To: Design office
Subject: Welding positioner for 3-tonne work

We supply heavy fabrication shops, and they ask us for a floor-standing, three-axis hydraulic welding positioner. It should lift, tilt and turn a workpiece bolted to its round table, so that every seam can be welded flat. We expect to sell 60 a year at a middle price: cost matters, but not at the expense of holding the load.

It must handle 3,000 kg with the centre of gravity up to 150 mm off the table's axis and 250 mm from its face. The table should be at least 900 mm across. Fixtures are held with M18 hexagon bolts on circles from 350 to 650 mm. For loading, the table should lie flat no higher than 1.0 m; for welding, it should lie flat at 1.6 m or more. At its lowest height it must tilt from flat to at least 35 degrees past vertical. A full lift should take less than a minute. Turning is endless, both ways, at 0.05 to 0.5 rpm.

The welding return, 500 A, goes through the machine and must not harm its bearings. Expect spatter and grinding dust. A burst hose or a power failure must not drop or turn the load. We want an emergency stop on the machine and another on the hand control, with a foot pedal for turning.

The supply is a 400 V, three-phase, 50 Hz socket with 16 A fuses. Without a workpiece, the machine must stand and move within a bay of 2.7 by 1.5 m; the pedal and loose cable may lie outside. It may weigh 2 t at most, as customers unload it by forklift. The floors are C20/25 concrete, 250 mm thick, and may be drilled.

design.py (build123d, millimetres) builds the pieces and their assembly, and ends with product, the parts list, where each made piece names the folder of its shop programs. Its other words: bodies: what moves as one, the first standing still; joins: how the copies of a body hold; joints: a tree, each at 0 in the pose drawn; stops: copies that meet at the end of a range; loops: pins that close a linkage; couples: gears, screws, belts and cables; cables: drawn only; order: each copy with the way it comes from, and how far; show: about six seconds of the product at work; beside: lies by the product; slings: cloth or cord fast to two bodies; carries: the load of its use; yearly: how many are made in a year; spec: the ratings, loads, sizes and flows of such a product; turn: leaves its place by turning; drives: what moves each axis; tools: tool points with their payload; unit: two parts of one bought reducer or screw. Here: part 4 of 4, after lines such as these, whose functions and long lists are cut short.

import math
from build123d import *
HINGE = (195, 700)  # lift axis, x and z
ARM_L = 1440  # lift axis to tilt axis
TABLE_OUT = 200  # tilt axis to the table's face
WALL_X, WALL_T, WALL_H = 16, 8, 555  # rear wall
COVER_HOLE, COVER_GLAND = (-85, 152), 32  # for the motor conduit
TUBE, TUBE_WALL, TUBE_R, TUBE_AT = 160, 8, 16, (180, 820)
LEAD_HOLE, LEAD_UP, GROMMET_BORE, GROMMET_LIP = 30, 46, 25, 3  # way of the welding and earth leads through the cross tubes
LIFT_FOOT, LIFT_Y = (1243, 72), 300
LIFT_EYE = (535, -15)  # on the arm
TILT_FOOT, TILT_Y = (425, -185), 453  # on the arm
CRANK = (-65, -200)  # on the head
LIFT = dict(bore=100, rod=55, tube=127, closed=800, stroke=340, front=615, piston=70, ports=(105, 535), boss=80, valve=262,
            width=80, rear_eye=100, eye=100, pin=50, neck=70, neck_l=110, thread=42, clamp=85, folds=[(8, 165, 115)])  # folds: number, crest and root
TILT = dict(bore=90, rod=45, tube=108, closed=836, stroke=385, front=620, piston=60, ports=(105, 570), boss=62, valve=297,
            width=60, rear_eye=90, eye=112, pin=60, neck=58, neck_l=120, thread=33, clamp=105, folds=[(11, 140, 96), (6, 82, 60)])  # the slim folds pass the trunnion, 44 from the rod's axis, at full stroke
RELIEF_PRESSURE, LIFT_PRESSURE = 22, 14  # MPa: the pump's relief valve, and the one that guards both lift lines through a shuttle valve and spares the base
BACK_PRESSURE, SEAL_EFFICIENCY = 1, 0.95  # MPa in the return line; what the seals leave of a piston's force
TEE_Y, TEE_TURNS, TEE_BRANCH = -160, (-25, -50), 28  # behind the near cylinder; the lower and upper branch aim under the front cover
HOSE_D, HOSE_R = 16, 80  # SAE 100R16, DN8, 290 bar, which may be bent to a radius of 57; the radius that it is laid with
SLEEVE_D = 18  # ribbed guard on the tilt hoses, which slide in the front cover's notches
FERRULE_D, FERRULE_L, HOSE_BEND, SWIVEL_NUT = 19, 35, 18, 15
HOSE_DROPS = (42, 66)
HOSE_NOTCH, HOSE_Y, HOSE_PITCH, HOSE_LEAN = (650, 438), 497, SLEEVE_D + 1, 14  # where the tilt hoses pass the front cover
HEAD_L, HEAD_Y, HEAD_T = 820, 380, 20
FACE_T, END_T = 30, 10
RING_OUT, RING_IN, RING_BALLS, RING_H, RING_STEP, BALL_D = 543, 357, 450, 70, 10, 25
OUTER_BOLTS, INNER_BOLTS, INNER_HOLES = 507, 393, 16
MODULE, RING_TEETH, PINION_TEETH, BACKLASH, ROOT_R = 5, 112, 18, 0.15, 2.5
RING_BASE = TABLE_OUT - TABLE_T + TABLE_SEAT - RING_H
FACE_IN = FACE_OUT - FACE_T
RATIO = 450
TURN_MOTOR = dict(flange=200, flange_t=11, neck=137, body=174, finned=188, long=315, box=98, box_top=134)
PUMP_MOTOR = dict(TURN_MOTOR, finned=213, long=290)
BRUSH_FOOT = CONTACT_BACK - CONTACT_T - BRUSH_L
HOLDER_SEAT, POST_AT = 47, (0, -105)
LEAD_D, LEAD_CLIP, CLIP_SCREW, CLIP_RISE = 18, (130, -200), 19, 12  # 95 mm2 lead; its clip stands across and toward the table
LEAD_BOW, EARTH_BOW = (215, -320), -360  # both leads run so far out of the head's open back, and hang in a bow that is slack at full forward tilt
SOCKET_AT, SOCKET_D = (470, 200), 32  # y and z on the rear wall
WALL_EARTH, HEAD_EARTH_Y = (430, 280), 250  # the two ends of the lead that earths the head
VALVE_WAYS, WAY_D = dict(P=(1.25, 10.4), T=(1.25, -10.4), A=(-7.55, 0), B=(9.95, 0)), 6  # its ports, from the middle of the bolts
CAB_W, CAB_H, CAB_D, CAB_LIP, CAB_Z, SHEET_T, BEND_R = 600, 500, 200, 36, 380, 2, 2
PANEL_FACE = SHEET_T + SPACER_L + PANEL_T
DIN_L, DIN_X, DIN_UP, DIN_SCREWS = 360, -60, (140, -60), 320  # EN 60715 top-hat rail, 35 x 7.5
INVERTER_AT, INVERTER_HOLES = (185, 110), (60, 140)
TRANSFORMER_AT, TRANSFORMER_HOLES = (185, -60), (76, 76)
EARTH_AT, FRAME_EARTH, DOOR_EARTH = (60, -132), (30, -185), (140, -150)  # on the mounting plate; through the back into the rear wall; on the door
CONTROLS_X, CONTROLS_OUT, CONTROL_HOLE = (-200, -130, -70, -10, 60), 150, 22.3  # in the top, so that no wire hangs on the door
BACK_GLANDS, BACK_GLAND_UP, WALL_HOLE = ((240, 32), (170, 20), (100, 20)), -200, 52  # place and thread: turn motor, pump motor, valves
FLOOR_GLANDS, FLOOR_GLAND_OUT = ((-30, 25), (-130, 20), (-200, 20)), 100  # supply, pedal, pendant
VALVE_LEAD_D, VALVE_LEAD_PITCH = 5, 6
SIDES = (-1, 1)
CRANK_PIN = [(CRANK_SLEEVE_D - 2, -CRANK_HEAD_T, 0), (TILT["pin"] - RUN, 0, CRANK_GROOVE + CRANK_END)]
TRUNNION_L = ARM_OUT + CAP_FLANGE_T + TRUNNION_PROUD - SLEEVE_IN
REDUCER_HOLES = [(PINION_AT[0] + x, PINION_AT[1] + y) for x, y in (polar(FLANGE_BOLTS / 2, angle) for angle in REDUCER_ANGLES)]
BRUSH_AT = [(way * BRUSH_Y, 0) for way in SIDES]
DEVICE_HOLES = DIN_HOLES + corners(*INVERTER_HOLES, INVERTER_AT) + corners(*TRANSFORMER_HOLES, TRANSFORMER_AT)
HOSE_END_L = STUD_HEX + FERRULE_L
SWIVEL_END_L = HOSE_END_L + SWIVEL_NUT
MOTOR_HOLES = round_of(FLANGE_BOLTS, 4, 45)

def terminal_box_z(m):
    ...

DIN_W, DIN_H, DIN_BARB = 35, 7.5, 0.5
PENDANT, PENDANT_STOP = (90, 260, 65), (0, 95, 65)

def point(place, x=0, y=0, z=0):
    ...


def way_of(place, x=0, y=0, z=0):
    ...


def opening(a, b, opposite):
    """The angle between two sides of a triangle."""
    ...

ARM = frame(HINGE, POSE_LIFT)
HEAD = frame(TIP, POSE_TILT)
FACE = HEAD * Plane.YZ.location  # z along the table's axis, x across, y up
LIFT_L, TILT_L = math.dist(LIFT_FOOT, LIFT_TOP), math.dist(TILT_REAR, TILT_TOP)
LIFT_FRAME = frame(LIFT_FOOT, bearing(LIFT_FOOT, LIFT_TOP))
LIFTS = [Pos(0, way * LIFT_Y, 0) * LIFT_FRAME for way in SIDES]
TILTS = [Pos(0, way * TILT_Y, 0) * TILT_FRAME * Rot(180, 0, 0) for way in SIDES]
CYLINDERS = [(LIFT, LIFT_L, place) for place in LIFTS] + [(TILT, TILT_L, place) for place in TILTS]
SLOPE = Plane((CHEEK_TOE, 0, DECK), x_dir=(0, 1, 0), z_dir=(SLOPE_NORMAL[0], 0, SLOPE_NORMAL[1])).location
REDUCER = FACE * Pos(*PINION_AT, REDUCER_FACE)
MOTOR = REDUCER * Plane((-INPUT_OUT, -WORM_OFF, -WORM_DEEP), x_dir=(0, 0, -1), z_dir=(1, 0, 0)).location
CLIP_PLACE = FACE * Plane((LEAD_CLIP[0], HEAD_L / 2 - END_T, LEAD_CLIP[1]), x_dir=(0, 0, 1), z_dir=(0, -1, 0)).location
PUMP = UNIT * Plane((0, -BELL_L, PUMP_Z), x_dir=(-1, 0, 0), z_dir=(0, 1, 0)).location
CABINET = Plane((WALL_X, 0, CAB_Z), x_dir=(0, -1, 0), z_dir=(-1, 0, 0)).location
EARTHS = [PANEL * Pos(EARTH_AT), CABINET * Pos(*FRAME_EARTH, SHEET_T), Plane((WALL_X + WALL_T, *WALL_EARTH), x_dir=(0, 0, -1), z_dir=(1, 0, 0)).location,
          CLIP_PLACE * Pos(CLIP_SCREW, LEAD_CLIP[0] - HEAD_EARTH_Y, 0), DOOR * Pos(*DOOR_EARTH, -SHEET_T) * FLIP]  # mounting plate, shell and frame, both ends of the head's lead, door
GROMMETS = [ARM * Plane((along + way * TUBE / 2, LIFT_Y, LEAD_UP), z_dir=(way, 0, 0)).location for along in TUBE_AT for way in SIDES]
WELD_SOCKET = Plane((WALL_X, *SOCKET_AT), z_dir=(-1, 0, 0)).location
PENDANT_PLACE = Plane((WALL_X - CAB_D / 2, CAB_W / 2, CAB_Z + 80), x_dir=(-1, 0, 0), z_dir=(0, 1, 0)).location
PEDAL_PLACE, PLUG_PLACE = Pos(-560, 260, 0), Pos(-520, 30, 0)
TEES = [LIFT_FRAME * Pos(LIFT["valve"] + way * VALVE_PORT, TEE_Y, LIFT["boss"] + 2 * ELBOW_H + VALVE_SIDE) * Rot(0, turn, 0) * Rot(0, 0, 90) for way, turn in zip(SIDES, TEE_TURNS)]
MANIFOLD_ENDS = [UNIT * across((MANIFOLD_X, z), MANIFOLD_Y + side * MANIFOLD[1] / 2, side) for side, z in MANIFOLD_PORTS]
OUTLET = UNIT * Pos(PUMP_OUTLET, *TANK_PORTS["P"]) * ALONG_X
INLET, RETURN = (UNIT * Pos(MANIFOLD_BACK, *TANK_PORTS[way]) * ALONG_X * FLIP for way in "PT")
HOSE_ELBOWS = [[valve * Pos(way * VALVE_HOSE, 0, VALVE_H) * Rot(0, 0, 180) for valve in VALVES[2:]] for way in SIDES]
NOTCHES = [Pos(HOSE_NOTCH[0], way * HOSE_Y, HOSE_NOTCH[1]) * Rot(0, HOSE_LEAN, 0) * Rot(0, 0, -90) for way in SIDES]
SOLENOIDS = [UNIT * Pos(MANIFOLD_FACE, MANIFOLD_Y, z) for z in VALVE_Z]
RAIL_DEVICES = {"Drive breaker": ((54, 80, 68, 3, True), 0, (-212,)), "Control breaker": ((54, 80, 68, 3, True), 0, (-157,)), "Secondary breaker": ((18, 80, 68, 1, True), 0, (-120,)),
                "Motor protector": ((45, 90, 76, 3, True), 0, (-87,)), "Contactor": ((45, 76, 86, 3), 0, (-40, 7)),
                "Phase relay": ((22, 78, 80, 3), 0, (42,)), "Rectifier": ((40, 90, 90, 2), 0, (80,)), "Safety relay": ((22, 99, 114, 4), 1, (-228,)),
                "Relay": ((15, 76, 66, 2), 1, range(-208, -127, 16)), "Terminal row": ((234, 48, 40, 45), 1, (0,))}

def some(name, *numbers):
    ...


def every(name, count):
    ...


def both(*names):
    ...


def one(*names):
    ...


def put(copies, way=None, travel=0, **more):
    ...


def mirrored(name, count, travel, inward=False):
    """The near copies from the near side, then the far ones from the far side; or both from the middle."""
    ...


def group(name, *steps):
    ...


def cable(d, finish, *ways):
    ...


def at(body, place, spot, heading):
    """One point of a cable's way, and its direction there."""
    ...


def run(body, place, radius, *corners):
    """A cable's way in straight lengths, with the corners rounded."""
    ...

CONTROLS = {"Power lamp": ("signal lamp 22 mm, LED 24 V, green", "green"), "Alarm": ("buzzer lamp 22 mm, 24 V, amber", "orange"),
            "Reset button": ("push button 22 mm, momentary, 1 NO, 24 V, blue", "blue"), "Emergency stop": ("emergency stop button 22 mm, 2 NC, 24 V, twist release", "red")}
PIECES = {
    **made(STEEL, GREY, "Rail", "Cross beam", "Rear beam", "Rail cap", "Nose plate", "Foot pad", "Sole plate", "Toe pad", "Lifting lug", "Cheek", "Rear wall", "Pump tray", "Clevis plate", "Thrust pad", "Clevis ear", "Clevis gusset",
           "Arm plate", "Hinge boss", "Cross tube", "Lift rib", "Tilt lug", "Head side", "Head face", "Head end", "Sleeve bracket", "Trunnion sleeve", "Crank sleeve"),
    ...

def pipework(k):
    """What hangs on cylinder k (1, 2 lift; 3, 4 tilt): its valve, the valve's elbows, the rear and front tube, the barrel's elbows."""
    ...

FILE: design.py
def cylinder_steps(k):
    """Dresses cylinder k with its bellows, eye, bushes and pipework."""
    c, _, place = CYLINDERS[k - 1]
    kind, n = ("Lift", k) if k < 3 else ("Tilt", k - 2)
    ahead, behind, below, above = way_of(place, 1), way_of(place, -1), way_of(place, z=1), way_of(place, z=-1)
    valve, rear_elbow, front_elbow, rear_tube, front_tube, rear_port, front_port = pipework(k)
    bushes = some("Lift eye bush", k, k + 2) if k < 3 else [f"Tilt foot bush-{n}", f"Tilt eye bush-{n}"]
    if k < 3:
        extra = [put(some("Tube coupling", 2 * k - 1, 2 * k), [0, -SIDES[n - 1], 0], 30), put(some("Port plug", 2 * k - 1, 2 * k), [0, SIDES[n - 1], 0], 30)]
    else:
        extra = [put(f"Short hose elbow-{n}", below, 30), put(f"Long hose elbow-{n}", below, 60)]
    return [group(f"pipework {k}", put(valve), put([rear_elbow, front_elbow], above, 30), put(rear_tube, behind, 40), put(front_tube, ahead, 40), put(rear_port, behind, 40), put(front_port, ahead, 40), *extra),
            group(f"bellows {k}", put([f"{kind} {part}-{n}" for part in ("bellows", "barrel cuff", "rod cuff")]), put(f"{kind} barrel clamp-{n}", behind, 40), put(f"{kind} rod clamp-{n}", ahead, 40)),
            group(f"cylinder {k}", put([f"{kind} barrel-{n}", f"{kind} rod-{n}"]), put(f"@bellows {k}", ahead, 520), put(f"{kind} eye-{n}", ahead, 100), put(bushes, [0, 1, 0], 100), put(f"@pipework {k}", below, 60))]


def earth_parts(k):
    return [f"Earth lock washer-{k}", f"Earth lug-{k}", f"Earth washer-{k}", ("Earth nut-1", "Earth screw-1", "Wall earth screw-1", "Earth screw-2", "Earth nut-2")[k - 1]]


def earth_steps(k):
    return [put(copy, way_of(EARTHS[k - 1], z=1), 30) for copy in earth_parts(k)]


def lever(sides, length):
    """Of a cylinder of this length about the axis that it turns, in metres."""
    return math.prod(sides) * math.sin(math.radians(opening(*sides, length))) / length / 1000


def force(c, pressure, pulling=False):
    """Of two cylinders at a relief valve's setting, less what their seals and the return line take."""
    fed, drained = (math.pi / 4 * (c["bore"] ** 2 - rod * c["rod"] ** 2) for rod in (pulling, not pulling))
    return 2 * (pressure * fed * SEAL_EFFICIENCY - BACK_PRESSURE * drained)


def motor_bolts(motor, first):
    return [put(f"Motor bolt-{k}", path=[way_of(motor, z=-25.5), way_of(motor, *hole)]) for k, hole in enumerate(MOTOR_HOLES, first)]


# The cross tubes are welded all round to the arm plates before the tilt lugs stand in the torch's way; their top seams are bevelled and dressed flush for the cover.
# The outer lugs follow, welded from inside the fork, and then the inner ones; each lug's seam returns round both its ends.
WELDS = (  # MAG fillet welds
    [(rail, beam) for rail in both("Rail") for beam in one("Cross beam") + both("Rear beam")]
    + [(f"Rail-{k}", f"{name}-{k}") for k in (1, 2) for name in ("Rail cap", "Nose plate", "Lifting lug", "Cheek", "Foot pad", "Sole plate", "Toe pad")]
    + [("Rear wall-1", other) for other in ("Rear beam-2", *both("Cheek"))] + [("Pump tray-1", beam) for beam in both("Rear beam")]
    + [(plate, "Cross beam-1") for plate in both("Clevis plate") + one("Thrust pad") + every("Clevis gusset", 4)] + [("Thrust pad-1", plate) for plate in both("Clevis plate", "Sole plate")]
    + [(f"{name}-{k}", f"Clevis plate-{(k + 1) // 2}") for name in ("Clevis ear", "Clevis gusset") for k in range(1, 5)]
    + [(plate, tube) for plate in both("Arm plate") + every("Lift rib", 4) for tube in both("Cross tube")] + [(lug, "Cross tube-1") for lug in every("Tilt lug", 4)]
    + [(f"Hinge boss-{k}", f"Arm plate-{k}") for k in (1, 2)]
    + [(plate, "Head face-1") for plate in both("Head side", "Head end", "Sleeve bracket")] + [(side, end) for side in both("Head side") for end in both("Head end")]
    + [(f"{tube}-{k}", f"{plate}-{k}") for tube in ("Trunnion sleeve", "Crank sleeve") for plate in ("Head side", "Sleeve bracket") for k in (1, 2)]
    + [("Gear guard-1", other) for other in one("Guard lid") + every("Guard foot", 3)] + [("Cabinet shell-1", end) for end in one("Cabinet top", "Gland plate") + both("Cabinet lip")]
    + [("Cabinet lip-1", "Gland plate-1"), ("Cabinet lip-2", "Cabinet top-1")])
PRESSED = ([(f"{a}-{k}", f"{b}-{k}") for k in (1, 2) for a, b in (("Hinge bush", "Cheek"), ("Trunnion bush", "Bearing cap"), ("Grease cup", "Trunnion"), ("Lift eye bush", "Lift barrel"), ("Tilt foot bush", "Tilt barrel"), ("Tilt eye bush", "Tilt eye"))]
           + [(f"Lift eye bush-{k + 2}", f"Lift eye-{k}") for k in (1, 2)] + [(nut, "Cabinet shell-1") for nut in every("Clinch nut", 4)])
CUTTING_RINGS = ([(pipework(k)[tube], pipework(k)[elbow]) for k in range(1, 5) for tube, elbow in ((3, 1), (3, 5), (4, 2), (4, 6))]
                 + [pair for k in (1, 2) for pair in ((f"Short oil tube-{k + 2}", f"Tube coupling-{k}"), (f"Short oil tube-{k + 2}", f"Tube tee-{k}"), (f"Cross oil tube-{k}", f"Tube tee-{k}"), (f"Cross oil tube-{k}", f"Tube coupling-{k + 2}"))]
                 + [("Short oil tube-5", coupling) for coupling in some("Tube coupling", 5, 6)])
GLUED = [("Cabinet door-1", copy) for copy in one("Door seal") + every("Door spacer", 4)]
ON_RAILS = [(copy, f"Top-hat rail-{rail + 1}") for name, (_, rail, along) in RAIL_DEVICES.items() for copy in every(name, len(along))]
CUFFS = [(kind, end, seat, k) for kind in ("Lift", "Tilt") for end, seat in (("barrel", "barrel"), ("rod", "eye")) for k in (1, 2)]
BANDS = [(f"{kind} {end} cuff-{k}", other) for kind, end, seat, k in CUFFS for other in (f"{kind} {end} clamp-{k}", f"{kind} {seat}-{k}")]
SEAMS = [(f"{kind} {end} cuff-{k}", f"{kind} bellows-{k}") for kind, end, _, k in CUFFS]

# The cylinders' strokes set the ranges of lift and tilt
LIFT_SIDES = (math.dist(HINGE, LIFT_FOOT), math.hypot(*LIFT_EYE))
TILT_SIDES = (math.dist((ARM_L, 0), TILT_FOOT), math.hypot(*CRANK))
LIFT_RANGE, TILT_RANGE = ([round(opening(*sides, end) - opening(*sides, length), 2) for end in (c["closed"], c["closed"] + c["stroke"])] for c, length, sides in ((LIFT, LIFT_L, LIFT_SIDES), (TILT, TILT_L, TILT_SIDES)))
LIFT_STROKE, TILT_STROKE = ([round(c["closed"] - length, 2), round(c["closed"] + c["stroke"] - length, 2)] for c, length in ((LIFT, LIFT_L), (TILT, TILT_L)))

# The least torques in N m: lifting from the lowest, and drawing the table back from the furthest tilt
LIFT_TORQUE = math.floor(force(LIFT, LIFT_PRESSURE) * lever(LIFT_SIDES, LIFT["closed"]) / 1000) * 1000
TILT_TORQUE = math.floor(force(TILT, RELIEF_PRESSURE, pulling=True) * lever(TILT_SIDES, TILT["closed"] + TILT["stroke"]) / 100) * 100
TURN_TORQUE = 7000  # the reducer's 1,200 N m through the gear; the inverter holds the motor to 65 % of its rated torque, which gives just that

SIDEWAYS, ZENITH, NADIR, FORWARD, REARWARD = [0, -1, 0], [0, 0, 1], [0, 0, -1], [1, 0, 0], [-1, 0, 0]
OUT, BACK = way_of(FACE, z=1), way_of(FACE, z=-1)
ARM_UP, ARM_DOWN, SLOPE_OUT = way_of(ARM, z=1), way_of(ARM, z=-1), way_of(SLOPE, z=1)

# Supply rails:
#   400 V, 3 phases, 16 A: plug, 5 x 2.5 mm2 cord, terminals, isolator. The drive breaker feeds contactor 1, and that feeds both the inverter and the
#     motor protector, contactor 2 and pump motor (6.2 A, 4 x 1.5 mm2); the control breaker feeds the transformer and the phase relay.
#   24 V DC, 4 A, regulated: 28 V transformer (34 V peak at low mains), secondary breaker, rectifier with regulator (and 5 V for the pendant's display).
# Turn motor (2.6 A) and its brake: inverter and its brake output, 7 x 1.5 mm2 in the conduit. Its speed is set from the pendant, open loop.
# Valve solenoids (4 x 1.25 A): relays 1 to 4, a lead of 2 x 1 mm2 each. Their second contacts pull contactor 2, so the pump runs only while a button is held.
# Relays 5 and 6 start the inverter forward and in reverse, from pendant or pedal.
# Stop circuit: one NC contact of each emergency stop lies in each of the safety relay's two channels. The reset button lies in its start loop, in series with
#   the mirror contacts of both contactors; the relay holds itself once the button is let go. Its three contacts feed the coil of contactor 1 (through the phase
#   relay), the inverter's safe torque off, and the 24 V of relays 1 to 6, the solenoids and contactor 2, so each motor is cut off twice.
#   When it drops, the motors stop, the brake closes, the valves centre, the holding valves carry the load, and its NC contact lights the alarm.
# Earth: from the cord's terminal to the mounting plate, the door, and shell and frame, by a 6 mm2 lead from the frame to the head, and by a core of their cables to both motors.
# Welding return, 500 A: table, contact ring, two brushes, terminal post, 95 mm2 lead, socket on the rear wall.
WORLD, RUBBER = Location(), "black rubber"
WIRE_DEEP = PANEL_FACE + DIN_H + 18  # where the wires enter the devices on the rails
BLOCK_FOOT = CAB_H / 2 - 45  # the terminals of the controls


def terminal(name, k, side, off=0):
    """The lower (-1) or upper (1) terminals of a device on a rail, in the cabinet's frame."""
    (_, high, *_), rail, along = RAIL_DEVICES[name]
    return (along[k - 1] + off, DIN_UP[rail] + side * high / 2, WIRE_DEEP)


def wire(d, colour, start, end, up, deep=WIRE_DEEP):
    """From one terminal to another, along a lane so far up and so far from the cabinet's back."""
    rise = [math.copysign(min(abs(up - spot[1]), 5 * d), up - spot[1]) for spot in (start, end)]
    if deep == WIRE_DEEP:
        return cable(d, f"{colour} plastic", run("base", CABINET, 4 * d, start, (start[0], up, start[2]), (end[0], up, end[2]), end))
    first, last = ((spot[0], spot[1] + step) for spot, step in zip((start, end), rise))
    return cable(d, f"{colour} plastic", run("base", CABINET, 4 * d, start, (*first, start[2]), (*first, deep), (*last, deep), (*last, end[2]), end))


def mouth(place, z):
    return at("base", place, (0, 0, z), (0, 0, -1))


def tilt_hose(k, n):
    """Hose n (0, 1) of tilt cylinder k (0, 1), in its guard: through the front cover's notch to the manifold. As the arm sinks, 210 of it slide in and hang behind the cover."""
    side, end = SIDES[k], MANIFOLD_ENDS[2 + 2 * k + n]
    (x, _, z), off = end.position, side * HOSE_PITCH * (0.5 - n)
    above, (below, y, _) = point(NOTCHES[k], off, 0, 12), point(NOTCHES[k], off, 0, (z - HOSE_NOTCH[1]) / math.cos(math.radians(HOSE_LEAN)))
    return cable(SLEEVE_D, RUBBER, at(f"tilt barrel {k + 1}", HOSE_ELBOWS[n][k], (HOSE_BEND + FERRULE_L, 0, HOSE_DROPS[n]), (1, 0, 0)),
                 run("base", WORLD, HOSE_R, above, (below, y, z), (x, y - side * 50, z), point(end, z=SWIVEL_END_L)))


def upper_tie(k):
    """Half way between valve and notch."""
    middles = []
    for n in (0, 1):
        (_, start, leaving), (_, end, arriving) = tilt_hose(k, n)["through"][:2]
        chord = Vector(end) - Vector(start)
        middles.append(Vector(start) + chord / 2 + (Vector(leaving) - Vector(arriving)) * chord.length / 8)
    apart = (middles[1] - middles[0]).project_to_plane(Plane((0, 0, 0), z_dir=chord))
    place, r = Plane((middles[0] + middles[1]) / 2, x_dir=apart, z_dir=chord).location, SLEEVE_D / 2 + 1
    half = apart.length / 2 + r
    return cable(2.5, "white plastic", run(f"tilt barrel {k + 1}", place, r, (0, r), (half, r), (half, -r), (-half, -r), (-half, r), (-2, r)))


def lift_hose(n):
    """Hose n (0, 1) of the lift cylinders: under the front cover to the manifold, one above the other."""
    end, low = MANIFOLD_ENDS[n], 27 + 25 * n
    x, _, z = end.position
    return cable(HOSE_D, RUBBER, at("lift barrels", TEES[n], (0, 0, TEE_BRANCH + HOSE_END_L), (0, 0, 1)),
                 run("base", WORLD, HOSE_R, (850 - 15 * n, TEE_Y, low), (740 + 30 * n, TEE_Y, low), (x + 90, TEE_Y, z), (x, TEE_Y + 70, z), point(end, z=SWIVEL_END_L)))


def through_arm(y):
    """From the arm's tip through both cross tubes, over the lift cylinder's eye, and down at the hinge."""
    levels = [(along + way * (TUBE / 2 + 10), LEAD_UP) for along in TUBE_AT for way in SIDES] + [(LIFT_EYE[0], LEAD_UP + 10)]
    return [station for along, up in sorted(levels, reverse=True) for station in at("arm", ARM, (along, y, up), REARWARD)] + at("arm", ARM, (20, y, 0), (-0.5, 0, -0.87))


def coil(centre, d, radius, turns):
    """Spare cable, coiled on the floor."""
    return [station for k in range(4 * turns + 1) for station in at("base", Pos(*centre, d / 2 + k * d / 4) * Rot(0, 0, 90 * k), (radius, 0, 0), (0, 1, 0))]


TURN_ENTRY, PUMP_ENTRY = ((m["box"] / 2 + 20, m["box_top"] - 26, terminal_box_z(m)) for m in (TURN_MOTOR, PUMP_MOTOR))
(TURN_GLAND, _), (PUMP_GLAND, _), (VALVE_GLAND, _) = BACK_GLANDS
(MAINS_GLAND, _), (PEDAL_GLAND, _), (PENDANT_GLAND, _) = FLOOR_GLANDS
GLAND_Z, GLAND_X, CAB_FLOOR = CAB_Z + BACK_GLAND_UP, WALL_X - FLOOR_GLAND_OUT, -CAB_H / 2
POST_STUD, LUG_END = FACE_IN - 50, (-22, 0, 3.7)
LEAD_TOP = HEAD_L / 2 - END_T - CLIP_RISE
INVERTER_FOOT = INVERTER_AT[1] - 62
TRANSFORMER_TOP = (TRANSFORMER_AT[1] + 11, PANEL_FACE + 91)

CABLES = [
    *[tilt_hose(k, n) for k in (0, 1) for n in (0, 1)], upper_tie(0), upper_tie(1), lift_hose(0), lift_hose(1),
    # conduit of the turn motor
    cable(20, "black plastic", at("head", MOTOR, TURN_ENTRY, (1, 0, 0)), at("head", FACE, (-85, 170, -235), (0.15, -1, -0.2)), at("arm", WORLD, (1133, 0, 1090), NADIR),
          at("base", WORLD, (1132, 0, 640), (-0.05, 0, -1)), at("base", WORLD, (1040, -5, 385), (-0.6, -0.1, -0.8)), at("base", WORLD, (905, -65, 270), (-0.8, -0.3, -0.45)), at("base", SLOPE, (*COVER_HOLE, 42), NADIR),
          run("base", WORLD, 70, point(SLOPE, *COVER_HOLE, -10), (642, COVER_HOLE[0], 111), (400, -TURN_GLAND, 111), (190, -TURN_GLAND, 111), (105, -TURN_GLAND, GLAND_Z), (WALL_X, -TURN_GLAND, GLAND_Z)),
          run("base", CABINET, 70, (TURN_GLAND, BACK_GLAND_UP, 20), (TURN_GLAND, BACK_GLAND_UP, 140), (TURN_GLAND - 35, -40, 140), (TURN_GLAND - 35, INVERTER_FOOT, 140))),
    # pump motor and valves
    cable(11, RUBBER, run("base", WORLD, 45, point(PUMP, *PUMP_ENTRY), (135, point(PUMP, *PUMP_ENTRY)[1], point(PUMP, *PUMP_ENTRY)[2]), (110, -PUMP_GLAND, GLAND_Z), (WALL_X, -PUMP_GLAND, GLAND_Z)),
          run("base", CABINET, 45, (PUMP_GLAND, BACK_GLAND_UP, 5), (PUMP_GLAND, BACK_GLAND_UP, 70), (100, BACK_GLAND_UP + 20, 70), (100, -135, WIRE_DEEP), terminal("Terminal row", 1, -1, 100))),

    *[cable(VALVE_LEAD_D, "grey plastic", run("base", WORLD, 22, point(valve, 117, side * 65), point(valve, 150, side * 65), point(valve, 150, -150 - 10 * k, -25 - 4 * side), (610, -30 + 3 * side, 150 + 6 * k), (470, -36 + 3 * side, 104 + 6 * k), (120, -36 + 3 * side, 104 + 6 * k),
                                   (85, -VALVE_GLAND + aside, GLAND_Z + up), (WALL_X, -VALVE_GLAND + aside, GLAND_Z + up)),
            run("base", CABINET, 22, (VALVE_GLAND - aside, BACK_GLAND_UP + up, 12), (VALVE_GLAND - aside, BACK_GLAND_UP + up, WIRE_DEEP - 6 * k), (20 - 5 * side - 20 * k, -150, WIRE_DEEP),
                terminal("Terminal row", 1, -1, 20 - 5 * side - 20 * k)))
      for k, valve in enumerate(SOLENOIDS) for side in SIDES for aside, up in [(side * VALVE_LEAD_PITCH / 2, SIDES[k] * VALVE_LEAD_PITCH / 2)]],
    # supply, pedal and pendant
    cable(14, RUBBER, run("base", WORLD, 55, point(PLUG_PLACE, z=33), point(PLUG_PLACE, 70, 0, 33), (-330, -MAINS_GLAND, 8), (GLAND_X, -MAINS_GLAND, 8), (GLAND_X, -MAINS_GLAND, CAB_Z + CAB_FLOOR)),
          run("base", CABINET, 55, (MAINS_GLAND, CAB_FLOOR + 15, FLOOR_GLAND_OUT), (MAINS_GLAND, -205, FLOOR_GLAND_OUT), (MAINS_GLAND, -125, WIRE_DEEP), terminal("Terminal row", 1, -1, MAINS_GLAND))),
    cable(8, RUBBER, run("base", WORLD, 35, point(PEDAL_PLACE, 62, 0, 18), point(PEDAL_PLACE, 110, 0, 18), (-330, -PEDAL_GLAND, 4), (GLAND_X, -PEDAL_GLAND, 4), (GLAND_X, -PEDAL_GLAND, CAB_Z + CAB_FLOOR)),
          run("base", CABINET, 35, (PEDAL_GLAND, CAB_FLOOR + 15, FLOOR_GLAND_OUT), (PEDAL_GLAND, -205, FLOOR_GLAND_OUT), (-70, -140, WIRE_DEEP), terminal("Terminal row", 1, -1, -70))),
    cable(11, RUBBER, at("base", PENDANT_PLACE, (0, -PENDANT[1] / 2 - 30, PENDANT[2] / 2), (0, -1, 0)), at("base", WORLD, (-70, 470, 40), (0.1, 1, -0.5)), coil((-290, 600), 11, 220, 5),
          at("base", WORLD, (-290, 835, 50), (-1, 0, -0.1)), at("base", WORLD, (-525, 600, 20), (0, -1, -0.1)), at("base", WORLD, (-250, 270, 6), (1, -0.6, 0)), at("base", WORLD, (GLAND_X, -PENDANT_GLAND, 90), ZENITH),
          run("base", CABINET, 45, (PENDANT_GLAND, CAB_FLOOR + 15, FLOOR_GLAND_OUT), (PENDANT_GLAND, -205, FLOOR_GLAND_OUT), (-105, -135, WIRE_DEEP), terminal("Terminal row", 1, -1, -105))),
    # welding return
    *[cable(9, "copper", run("head", FACE, 35, (x, 0, BRUSH_FOOT), (x, 0, POST_STUD), (math.copysign(8, x), POST_AT[1] + 8, POST_STUD))) for x, _ in BRUSH_AT],
    cable(LEAD_D, RUBBER, run("head", FACE, 70, (*POST_AT, POST_STUD - 4), (*POST_AT, LEAD_CLIP[1]), (0, LEAD_TOP, LEAD_CLIP[1]), (LEAD_BOW[0], LEAD_TOP, LEAD_CLIP[1]), (LEAD_BOW[0], LEAD_TOP, LEAD_BOW[1])),
          through_arm(LIFT_Y + 3), run("base", WORLD, 65, (210, LIFT_Y + 80, 560), (140, SOCKET_AT[0], 400), (140, *SOCKET_AT), point(WELD_SOCKET, z=-WALL_T - 40))),
    # earth of the head
    cable(5, "green plastic", at("head", EARTHS[3], LUG_END, REARWARD), at("head", FACE, (HEAD_EARTH_Y, LEAD_TOP, EARTH_BOW), (-0.3, 0, -1)), through_arm(LIFT_Y - 9.5),
          run("base", WORLD, 40, (210, LIFT_Y + 55, 560), (90, WALL_EARTH[0], 430), point(EARTHS[2], -70, 0, LUG_END[2]), point(EARTHS[2], *LUG_END))),
    # in the cabinet
    cable(7, "black plastic", run("base", CABINET, 28, terminal("Terminal row", 1, -1, -50), (-50, -125, WIRE_DEEP), (-50, -125, CONTROLS_OUT), (CONTROLS_X[0], -60, CONTROLS_OUT), (CONTROLS_X[0], BLOCK_FOOT, CONTROLS_OUT))),
    cable(7, "black plastic", run("base", CABINET, 28, (CONTROLS_X[0] - 12, 222, CONTROLS_OUT - 20), (CONTROLS_X[0] - 12, 222, WIRE_DEEP), terminal("Drive breaker", 1, 1))),
    wire(4, "black", terminal("Drive breaker", 1, 1, 18), terminal("Control breaker", 1, 1), 200), wire(4, "black", terminal("Contactor", 1, 1, -12), terminal("Motor protector", 1, 1), 205),
    wire(4, "black", terminal("Drive breaker", 1, -1), terminal("Contactor", 1, -1, -10), 45), wire(4, "black", terminal("Motor protector", 1, -1), terminal("Contactor", 2, -1, -10), 72),
    wire(4, "black", terminal("Contactor", 1, 1), (INVERTER_AT[0] - 15, INVERTER_AT[1] + 62, 90), 225), wire(4, "black", terminal("Contactor", 2, 1), terminal("Terminal row", 1, 1, 100), 200, 130),
    wire(3, "black", terminal("Control breaker", 1, -1, -8), (TRANSFORMER_AT[0] - 25, *TRANSFORMER_TOP), 25), wire(3, "black", terminal("Control breaker", 1, -1, 8), terminal("Phase relay", 1, -1, -5), 58),
    wire(3, "red", (TRANSFORMER_AT[0] - 5, *TRANSFORMER_TOP), terminal("Secondary breaker", 1, -1), 35), wire(3, "red", terminal("Secondary breaker", 1, 1), terminal("Rectifier", 1, 1), 218),
    wire(3, "blue", terminal("Rectifier", 1, -1), terminal("Terminal row", 1, 1, 40), 10), wire(3, "blue", terminal("Phase relay", 1, -1, 5), terminal("Terminal row", 1, 1, 5), 0),
    wire(3, "blue", terminal("Safety relay", 1, 1), terminal("Terminal row", 1, 1, -50), 16),
    *[wire(3, "blue", terminal("Relay", k, 1), terminal("Terminal row", 1, 1, -50 - 10 * k), 16 - 4 * k) for k in range(1, 7)],
    *[wire(3, "blue", terminal("Contactor", k, -1, 12), terminal("Terminal row", 1, 1, 47 * k - 110), -5, 60) for k in (1, 2)],
    wire(4, "blue", terminal("Terminal row", 1, 1, 75), (INVERTER_AT[0] - 20, INVERTER_FOOT, 80), 8),
    *[cable(3, "blue plastic", run("base", CABINET, 14, (right, BLOCK_FOOT, CONTROLS_OUT), (right, -10, CONTROLS_OUT), (right / 2 + 20, -10, WIRE_DEEP + 8), (right / 2 + 20, terminal("Terminal row", 1, 1)[1], WIRE_DEEP + 8)))
      for control in CONTROLS_X[1:] for right in (control - 8, control + 8)],
    cable(4, "green plastic", run("base", CABINET, 16, terminal("Terminal row", 1, -1, MAINS_GLAND + 14), (MAINS_GLAND + 14, EARTH_AT[1], WIRE_DEEP - 14), (EARTH_AT[0] - 45, EARTH_AT[1], PANEL_FACE + 4), (EARTH_AT[0] - 22, EARTH_AT[1], PANEL_FACE + 4))),
    cable(4, "green plastic", run("base", CABINET, 14, terminal("Terminal row", 1, -1, MAINS_GLAND - 12), (MAINS_GLAND - 12, FRAME_EARTH[1], WIRE_DEEP - 10), (FRAME_EARTH[0] - 45, FRAME_EARTH[1], SHEET_T + 4), (FRAME_EARTH[0] - 22, FRAME_EARTH[1], SHEET_T + 4))),
    cable(4, "green plastic", run("base", CABINET, 16, terminal("Terminal row", 1, -1, 60), (60, -112, WIRE_DEEP), (60, -112, 110), (-60, DOOR_EARTH[1], 140),
                                  (-20, DOOR_EARTH[1], CAB_D), (DOOR_EARTH[0] + LUG_END[0], DOOR_EARTH[1], CAB_D))),
]

product = {
    "name": "Three-axis hydraulic welding positioner, 3,000 kg",
    "yearly": 60,
    "pieces": PIECES,
    "bodies": {
        "base": one("Rail"),
        "arm": both("Arm plate", "Hinge boss", "Cross tube", "Hinge pin", "Grease nipple", "Hinge disc", "Hinge washer", "Hinge bolt", "Tilt pin", "Tilt circlip", "Bearing cap", "Trunnion bush", "Hinge shim", "Trunnion shim") + every("Lift rib", 4) + every("Tilt lug", 4) + one("Arm cover")
        + some("Cover screw", *range(5, 17)) + every("Cap screw", 12) + every("Hinge screw", 8) + every("Grommet", 4) + [copy for name in ("Lift pin", "Pin disc", "Pin washer", "Pin bolt") for copy in some(name, 3, 4)],
        "head": both("Head side", "Head end", "Sleeve bracket", "Trunnion sleeve", "Crank sleeve", "Trunnion", "Crank pin", "Crank circlip", "Grease cup", "Brush holder", "Brush spring", "Brush")
        + every("Guard foot", 3) + every("Guard screw", 3) + one("Head face", "Gear guard", "Guard lid", "Inner ring", "Reducer housing", "Motor housing", "Motor cowl", "Motor brake", "Terminal post", "Lead clip", "Clip screw") + earth_parts(4)
        + every("Trunnion screw", 12) + every("Crank screw", 8) + every("Ring screw", INNER_HOLES) + every("Reducer bolt", len(REDUCER_HOLES)) + every("Motor bolt", 4) + every("Holder washer", 4) + every("Holder screw", 4),
        "table": one("Table", "Outer ring", "Contact ring") + every("Table screw", 12) + every("Contact screw", 6),
        "pinion": one("Pinion", "Reducer output", "Pinion washer", "Pinion screw"),
        "rotor": one("Motor rotor", "Reducer input", "Set screw"),
        "pump shaft": one("Pump motor rotor", "Pump shaft") + some("Set screw", 2),
        "lift barrels": both("Lift barrel", "Lift eye bush", "Lift barrel cuff", "Lift barrel clamp", "Cross oil tube", "Tube tee", "Hose end") + pipework(1) + pipework(2) + some("Short oil tube", 3, 4) + every("Tube coupling", 4) + every("Port plug", 4),
        **{f"lift rod {k}": [f"Lift rod-{k}", f"Lift eye-{k}", f"Lift eye bush-{k + 2}", f"Lift rod clamp-{k}", f"Lift rod cuff-{k}", f"Lift bellows-{k}"] for k in (1, 2)},
        **{f"tilt barrel {k}": [f"{name}-{k}" for name in ("Tilt barrel", "Tilt foot bush", "Tilt bellows", "Tilt barrel cuff", "Tilt barrel clamp", "Short hose elbow", "Long hose elbow")] + pipework(k + 2) for k in (1, 2)},
        **{f"tilt rod {k}": [f"{name}-{k}" for name in ("Tilt rod", "Tilt eye", "Tilt eye bush", "Tilt rod cuff", "Tilt rod clamp")] for k in (1, 2)},
    },
    "joins": [[*pair, how] for pairs, how in ((WELDS, "weld"), (PRESSED, "press"), (CUTTING_RINGS, "crimp"), (ON_RAILS, "snap"), (BANDS, "clamp"), (SEAMS, "sew"), (GLUED, "glue")) for pair in pairs]
    + [[f"Crank circlip-{k}", f"Crank pin-{k}", "snap"] for k in (1, 2)] + [[f"Grommet-{k}", f"Cross tube-{(k + 1) // 2}", "snap"] for k in range(1, 5)] + [["Pendant-1", "Cabinet shell-1", "magnet"]],
    "joints": [
        {"name": "lift", "type": "hinge", "on": "base", "moves": "arm", "at": point(ARM), "axis": SIDEWAYS, "range": LIFT_RANGE},
        {"name": "tilt", "type": "hinge", "on": "arm", "moves": "head", "at": point(HEAD), "axis": SIDEWAYS, "range": TILT_RANGE},
        {"name": "turn", "type": "hinge", "on": "head", "moves": "table", "at": point(FACE, z=RING_BASE + RING_H / 2), "axis": OUT},
        {"name": "pinion", "type": "hinge", "on": "head", "moves": "pinion", "at": point(REDUCER), "axis": OUT},
        {"name": "rotor", "type": "hinge", "on": "head", "moves": "rotor", "at": point(MOTOR), "axis": way_of(MOTOR, z=1)},
        {"name": "pump", "type": "hinge", "on": "base", "moves": "pump shaft", "at": point(PUMP), "axis": way_of(PUMP, z=1)},
        {"name": "lift swing", "type": "hinge", "on": "base", "moves": "lift barrels", "at": point(LIFT_FRAME), "axis": SIDEWAYS},
        *[{"name": f"lift stroke {k}", "type": "slide", "on": "lift barrels", "moves": f"lift rod {k}", "at": point(place, LIFT["front"]), "axis": way_of(place, 1), "range": LIFT_STROKE} for k, place in enumerate(LIFTS, 1)],
        *[{"name": f"tilt swing {k}", "type": "hinge", "on": "arm", "moves": f"tilt barrel {k}", "at": point(place), "axis": SIDEWAYS} for k, place in enumerate(TILTS, 1)],
        *[{"name": f"tilt stroke {k}", "type": "slide", "on": f"tilt barrel {k}", "moves": f"tilt rod {k}", "at": point(place, TILT["front"]), "axis": way_of(place, 1), "range": TILT_STROKE} for k, place in enumerate(TILTS, 1)],
    ],
    "loops": [{"between": [f"lift rod {k}", "arm"], "at": point(place, LIFT_L), "axis": SIDEWAYS} for k, place in enumerate(LIFTS, 1)]
    + [{"between": [f"tilt rod {k}", "head"], "at": point(place, TILT_L), "axis": SIDEWAYS} for k, place in enumerate(TILTS, 1)],
    "stops": [{"joint": f"{kind.lower()} stroke {k}", "at": end, "between": [f"{kind} rod-{k}", f"{kind} barrel-{k}"]} for kind, stroke in (("Lift", LIFT_STROKE), ("Tilt", TILT_STROKE)) for k in (1, 2) for end in stroke],
    "couples": [{"follows": "pinion", "drive": "turn", "ratio": -RING_TEETH / PINION_TEETH, "between": ["Pinion-1", "Outer ring-1"]},
                {"follows": "rotor", "drive": "pinion", "ratio": RATIO, "between": ["Reducer input-1", "Reducer output-1"], "unit": True}],
    "slings": [[f"{kind} bellows-{k}", barrel, f"{kind.lower()} rod {k}"] for kind, k, barrel in (("Lift", 1, "lift barrels"), ("Lift", 2, "lift barrels"), ("Tilt", 1, "tilt barrel 1"), ("Tilt", 2, "tilt barrel 2"))],
    # 3,000 kg at 150 off the axis and 250 from the face asks 68,000 N m of lift and, with friction and speeding up, 13,400 of tilt where its lever is least and 4,900 of turn.
    # That takes 12 MPa in the lift and 19 in the tilt.
    "drives": [{"joint": "lift", "by": ["Lift barrel-1", "Lift rod-1"], "rated": LIFT_TORQUE, "peak": LIFT_TORQUE, "speed": 0.8, "brake": True},
               {"joint": "tilt", "by": ["Tilt barrel-1", "Tilt rod-1"], "rated": TILT_TORQUE, "peak": TILT_TORQUE, "speed": 3.2, "brake": True},
               {"joint": "turn", "by": ["Motor housing-1", "Motor rotor-1"], "rated": TURN_TORQUE, "peak": TURN_TORQUE, "speed": 3, "brake": True}],
    "tools": [{"on": "Table-1", "at": point(FACE, z=TABLE_OUT), "payload_kg": 3000}],
    "carries": [{"on": ["Table-1"], "newtons": 29400}],
    "cables": CABLES,
    "beside": one("Pedal", "Mains plug"),
    # Each weldment is bored and painted before anything is fitted to it. The shims are picked to centre arm and head with their end play.
    # Screws and bolts are set with threadlocker, but for those of covers and earth leads.
    "order": [
        group("base frame", put("Rail-1"), put(one("Cross beam") + both("Rear beam"), [0, 1, 0], 50), put("Rail-2", [0, 1, 0], 50), put(both("Rail cap"), REARWARD, 30), put(both("Nose plate"), ZENITH, 100),
              put(both("Foot pad", "Sole plate", "Toe pad"), NADIR, 30), put("Thrust pad-1", NADIR, 30), put(both("Lifting lug", "Cheek"), ZENITH, 50), put("Rear wall-1", REARWARD, 60), put("Pump tray-1", ZENITH, 750),
              put(both("Clevis plate"), ZENITH, 100), put(every("Clevis gusset", 4), ZENITH, 100), put(every("Clevis ear", 4), ZENITH, 160)),
        put("@base frame"), *mirrored("Hinge bush", 1, 40, inward=True), *earth_steps(3),
        group("valve block", put("Manifold-1"), put("Tube coupling-6", REARWARD, 30), put("Short oil tube-5", REARWARD, 40)),
        group("pump", put(one("Gear pump", "Pump shaft")), put("Pump O-ring-1", SIDEWAYS, 100)),
        group("power unit", put("Oil tank-1"), put("@pump", path=[[0, 130, 0], [-30, 0, 0], [0, 0, 330]]), put(both("Pump screw"), path=[[0, 120, 0], [0, 0, 220]]),
              put("Tube coupling-5", path=[[20, 0, 0], [0, 0, 220]]), put(both("Manifold O-ring"), FORWARD, 30), put("@valve block", FORWARD, 130), put(every("Manifold screw", 4), FORWARD, 100),
              put("Return filter-1", path=[[-45, 0, 0], [0, 0, 220]]), put("Tank lid-1", ZENITH, 30), put(every("Lid bolt", 6), ZENITH, 30),
              put(one("Pump motor", "Pump motor cowl", "Pump motor rotor"), SIDEWAYS, 80), *motor_bolts(PUMP, 5), put("Set screw-2", REARWARD, 100),
              put(one("Pressure gauge", "Filler cap"), ZENITH, 100), put(both("Solenoid valve"), FORWARD, 30), put(every("Valve screw", 8), FORWARD, 130)),
        put("@power unit", ZENITH, 750),
        put(every("Unit screw", 4), ZENITH, 400), put(every("Swivel hose end", 4), SIDEWAYS, 30), put(some("Swivel hose end", 5, 6), [0, 1, 0], 30),
        put("Welding socket-1", REARWARD, 80), put("Socket nut-1", FORWARD, 50),
        group("cabinet", put("Cabinet shell-1"), put(every("Clinch nut", 4), path=[[20, 0, 0], [0, 0, CAB_H]]), put("Cabinet top-1", ZENITH, 30), put("Gland plate-1", NADIR, 30), put(both("Cabinet lip"), REARWARD, 30),
              put(one("Gland M20", "Valve gland", "Gland M32"), FORWARD, 30), put(some("Gland nut M20", 1, 2) + one("Gland nut M32"), REARWARD, 220),
              put(some("Gland M20", 2, 3) + one("Gland M25"), NADIR, 30), put(some("Gland nut M20", 3, 4) + one("Gland nut M25"), ZENITH, 30)),
        group("switchgear", put("Mounting plate-1"), put("Earth stud-1", FORWARD, 30), *earth_steps(1),
              put(both("Top-hat rail") + one("Inverter", "Transformer"), REARWARD, 30), put(every("Device screw", len(DEVICE_HOLES)), REARWARD, 160),
              put([device for device, _ in ON_RAILS], REARWARD, 160)),
        put("@cabinet", REARWARD, 100), *earth_steps(2), put(every("Spacer", 4), REARWARD, 220), put("@switchgear", REARWARD, 220), put(every("Cabinet screw", 4), REARWARD, 240),
        put(one("Isolator handle", *CONTROLS), ZENITH, 30), put(one("Isolator", *[f"{name} block" for name in CONTROLS]), path=[[0, 0, -20], [-120, 0, 0]]),
        group("door", put("Cabinet door-1"), put(one("Door seal") + every("Door spacer", 4), FORWARD, 30), put("Earth stud-2", REARWARD, 30), *earth_steps(5)),
        put("@door", REARWARD, 80), put(some("Cover screw", 17, 18, 19, 20), REARWARD, 30),
        group("cover", put("Front cover-1"), put("Gland M32-2", SLOPE_OUT, 30), put("Gland nut M32-2", way_of(SLOPE, z=-1), 30)),
        put("@cover", SLOPE_OUT, 200), put(some("Cover screw", 1, 2, 3, 4), SLOPE_OUT, 30),
        *[step for k in range(1, 5) for step in cylinder_steps(k)],
        group("lift set", put("@cylinder 1"), put(some("Short oil tube", 3, 4), [0, 1, 0], 40), put(both("Tube tee"), [0, 1, 0], 40), *[put(f"Hose end-{k}", way_of(tee, z=1), 30) for k, tee in enumerate(TEES, 1)],
              put(both("Cross oil tube"), [0, 1, 0], 40), put("@cylinder 2", [0, 1, 0], 40)),
        put("@lift set", ZENITH, 800),
        put("Lift pin-1", [0, 1, 0], 150), put("Lift pin-2", SIDEWAYS, 150),
        *[put(f"{name}-{k}", [0, way, 0], 50) for k, way in zip((1, 2), SIDES) for name in ("Pin disc", "Pin washer", "Pin bolt")],
        group("arm frame", put("Cross tube-1"), put(some("Lift rib", 1, 4), way_of(ARM, 1), 50), put(some("Lift rib", 2, 3), way_of(ARM, 1), 50),
              put("Cross tube-2", way_of(ARM, 1), 50), *mirrored("Arm plate", 1, 50), *mirrored("Hinge boss", 1, 50, inward=True),
              put(some("Tilt lug", 1, 4), ARM_DOWN, 200), put(some("Tilt lug", 2, 3), ARM_DOWN, 200),
              *[put(f"Grommet-{k}", way_of(place, z=1), 20) for k, place in enumerate(GROMMETS, 1)],
              put("@cylinder 3", ARM_DOWN, 300), put("@cylinder 4", ARM_DOWN, 300), *mirrored("Tilt pin", 1, 140, inward=True),
              *[put(f"Tilt circlip-{k}", path=[[0, way * 12, 0], way_of(ARM, z=-150)]) for k, way in zip((1, 2), SIDES)]),
        put("@arm frame", way_of(LIFT_FRAME, 1), 800), put(both("Hinge shim"), ZENITH, 200),
        *mirrored("Hinge pin", 1, 120, inward=True), *mirrored("Hinge screw", 4, 40, inward=True), *mirrored("Grease nipple", 1, 20, inward=True), *[step for name in ("Hinge disc", "Hinge washer", "Hinge bolt") for step in mirrored(name, 1, 60)],
        put("Lift pin-3", [0, 1, 0], 150), put("Lift pin-4", SIDEWAYS, 150),
        *[put(f"{name}-{k}", [0, way, 0], 50) for k, way in zip((3, 4), SIDES) for name in ("Pin disc", "Pin washer", "Pin bolt")],
        group("geared motor", put(one("Reducer housing", "Reducer output", "Reducer input")), *[put(copy, OUT, 80) for copy in one("Pinion", "Pinion washer", "Pinion screw")],
              put(one("Motor housing", "Motor cowl", "Motor brake", "Motor rotor"), way_of(MOTOR, z=-1), 80), put("Set screw-1", way_of(MOTOR, 1), 100),
              *motor_bolts(MOTOR, 1)),
        group("guard", put("Gear guard-1"), put("Guard lid-1", OUT, 30), put(every("Guard foot", 3), BACK, 30)),
        group("head box", put("Head face-1"), put(both("Sleeve bracket"), BACK, 50), *mirrored("Head side", 1, 50), *mirrored("Trunnion sleeve", 1, 160), *mirrored("Crank sleeve", 1, 160), put(both("Head end"), BACK, 400),
              *earth_steps(4), put(one("Inner ring", "Outer ring"), OUT, 100), put(every("Ring screw", INNER_HOLES), OUT, 100), put("@geared motor", BACK, 500),
              put(every("Reducer bolt", len(REDUCER_HOLES)), OUT, 100), put("@guard", OUT, 100), put(every("Guard screw", 3), OUT, 100), put("Terminal post-1", BACK, 400),
              put("Lead clip-1", BACK, 100), put("Clip screw-1", path=[way_of(CLIP_PLACE, z=40), way_of(FACE, z=-150)]),
              put(both("Brush holder"), BACK, 400), put(every("Holder washer", 4), BACK, 400), put(every("Holder screw", 4), BACK, 400), put(both("Brush spring"), OUT, 100), put(both("Brush"), OUT, 100)),
        put("@head box", way_of(ARM, 1), 800),
        *[put(f"Trunnion-{k}", path=[[0, -way * (TRUNNION_L + 5), 0], way_of(HEAD, -400, 0, -120)]) for k, way in zip((1, 2), SIDES)], *[put(some("Trunnion screw", *range(first, first + 6)), path=[[0, -way * 50, 0], way_of(HEAD, -400, 0, -120)]) for first, way in zip((1, 7), SIDES)], *mirrored("Trunnion shim", 1, 60),
        *[step for k, way in zip((1, 2), SIDES) for step in (group(f"bearing {k}", put(f"Bearing cap-{k}"), put(f"Trunnion bush-{k}", [0, -way, 0], 50)), put(f"@bearing {k}", [0, way, 0], 60))], *mirrored("Cap screw", 6, 50), *mirrored("Grease cup", 1, 20),
        *[put(f"Crank pin-{k}", path=[[0, -way * (CRANK_PIN[-1][2] + 5), 0], way_of(HEAD, -250), [0, 0, -400]]) for k, way in zip((1, 2), SIDES)], *mirrored("Crank screw", 4, 50, inward=True),
        *[put(f"Crank circlip-{k}", path=[[0, way * 20, 0], way_of(ARM, z=-150)]) for k, way in zip((1, 2), SIDES)],
        group("table top", put("Table-1"), put("Contact ring-1", BACK, 30), put(every("Contact screw", 6), BACK, 30)),
        put("@table top", OUT, 100), put(every("Table screw", 12), OUT, 60),
        put("Arm cover-1", path=[[-92, 0, 12], [0, 0, 1500]]), put(some("Cover screw", *range(5, 17)), ARM_UP, 30),
        put(both("Hose tie"), in_place="tied"), put(one("Pendant", "Pendant stop"), [0, 1, 0], 50), put(one("Pedal", "Mains plug"), ZENITH, 100),
    ],
    "show": [{"move": {"lift": -37, "tilt": 118, "pump": 2160}, "seconds": 2}, {"move": {"turn": 120}, "seconds": 1.2},
             {"move": {"tilt": 60, "lift": -18, "turn": 240, "pump": 3600}, "seconds": 1.4}, {"move": {"lift": 0, "tilt": 0, "turn": 360, "pump": 5400}, "seconds": 1.8}],
    "spec": {"grams": 1760000, "volts": 400, "watts": 4300,
             "work": [{"drive": "lift stroke 1", "by": "fluid", "out": "lift", "travel": 39, "newtons": 68e6, "rated": round(force(LIFT, LIFT_PRESSURE))}],
             "loads": [{"in": "Lift barrel-1", "bar": 10 * LIFT_PRESSURE}, {"in": "Tilt barrel-1", "bar": 10 * RELIEF_PRESSURE}, {"in": "Cabinet door-1", "bar": 0}],
             "flows": [{"of": "oil", "bar": 10 * RELIEF_PRESSURE, "bore": 5, "in": point(OUTLET, z=-20), "out": point(SOLENOIDS[0], -5, *VALVE_WAYS["P"])},
                       {"of": "oil", "bar": 10 * BACK_PRESSURE, "bore": 5, "in": point(SOLENOIDS[0], -5, *VALVE_WAYS["T"]), "out": point(RETURN, z=10)},
                       {"of": "oil", "bar": 10 * LIFT_PRESSURE, "bore": 5, "in": point(TEES[0], z=TEE_BRANCH + HOSE_END_L - 3), "out": point(LIFTS[0], LIFT["ports"][0], 0, 20)},
                       {"of": "oil", "bar": 10 * RELIEF_PRESSURE, "bore": 5, "in": point(HOSE_ELBOWS[0][0], HOSE_BEND + FERRULE_L - 3, 0, HOSE_DROPS[0]), "out": point(TILTS[0], TILT["ports"][0], 0, 20)}]},
}
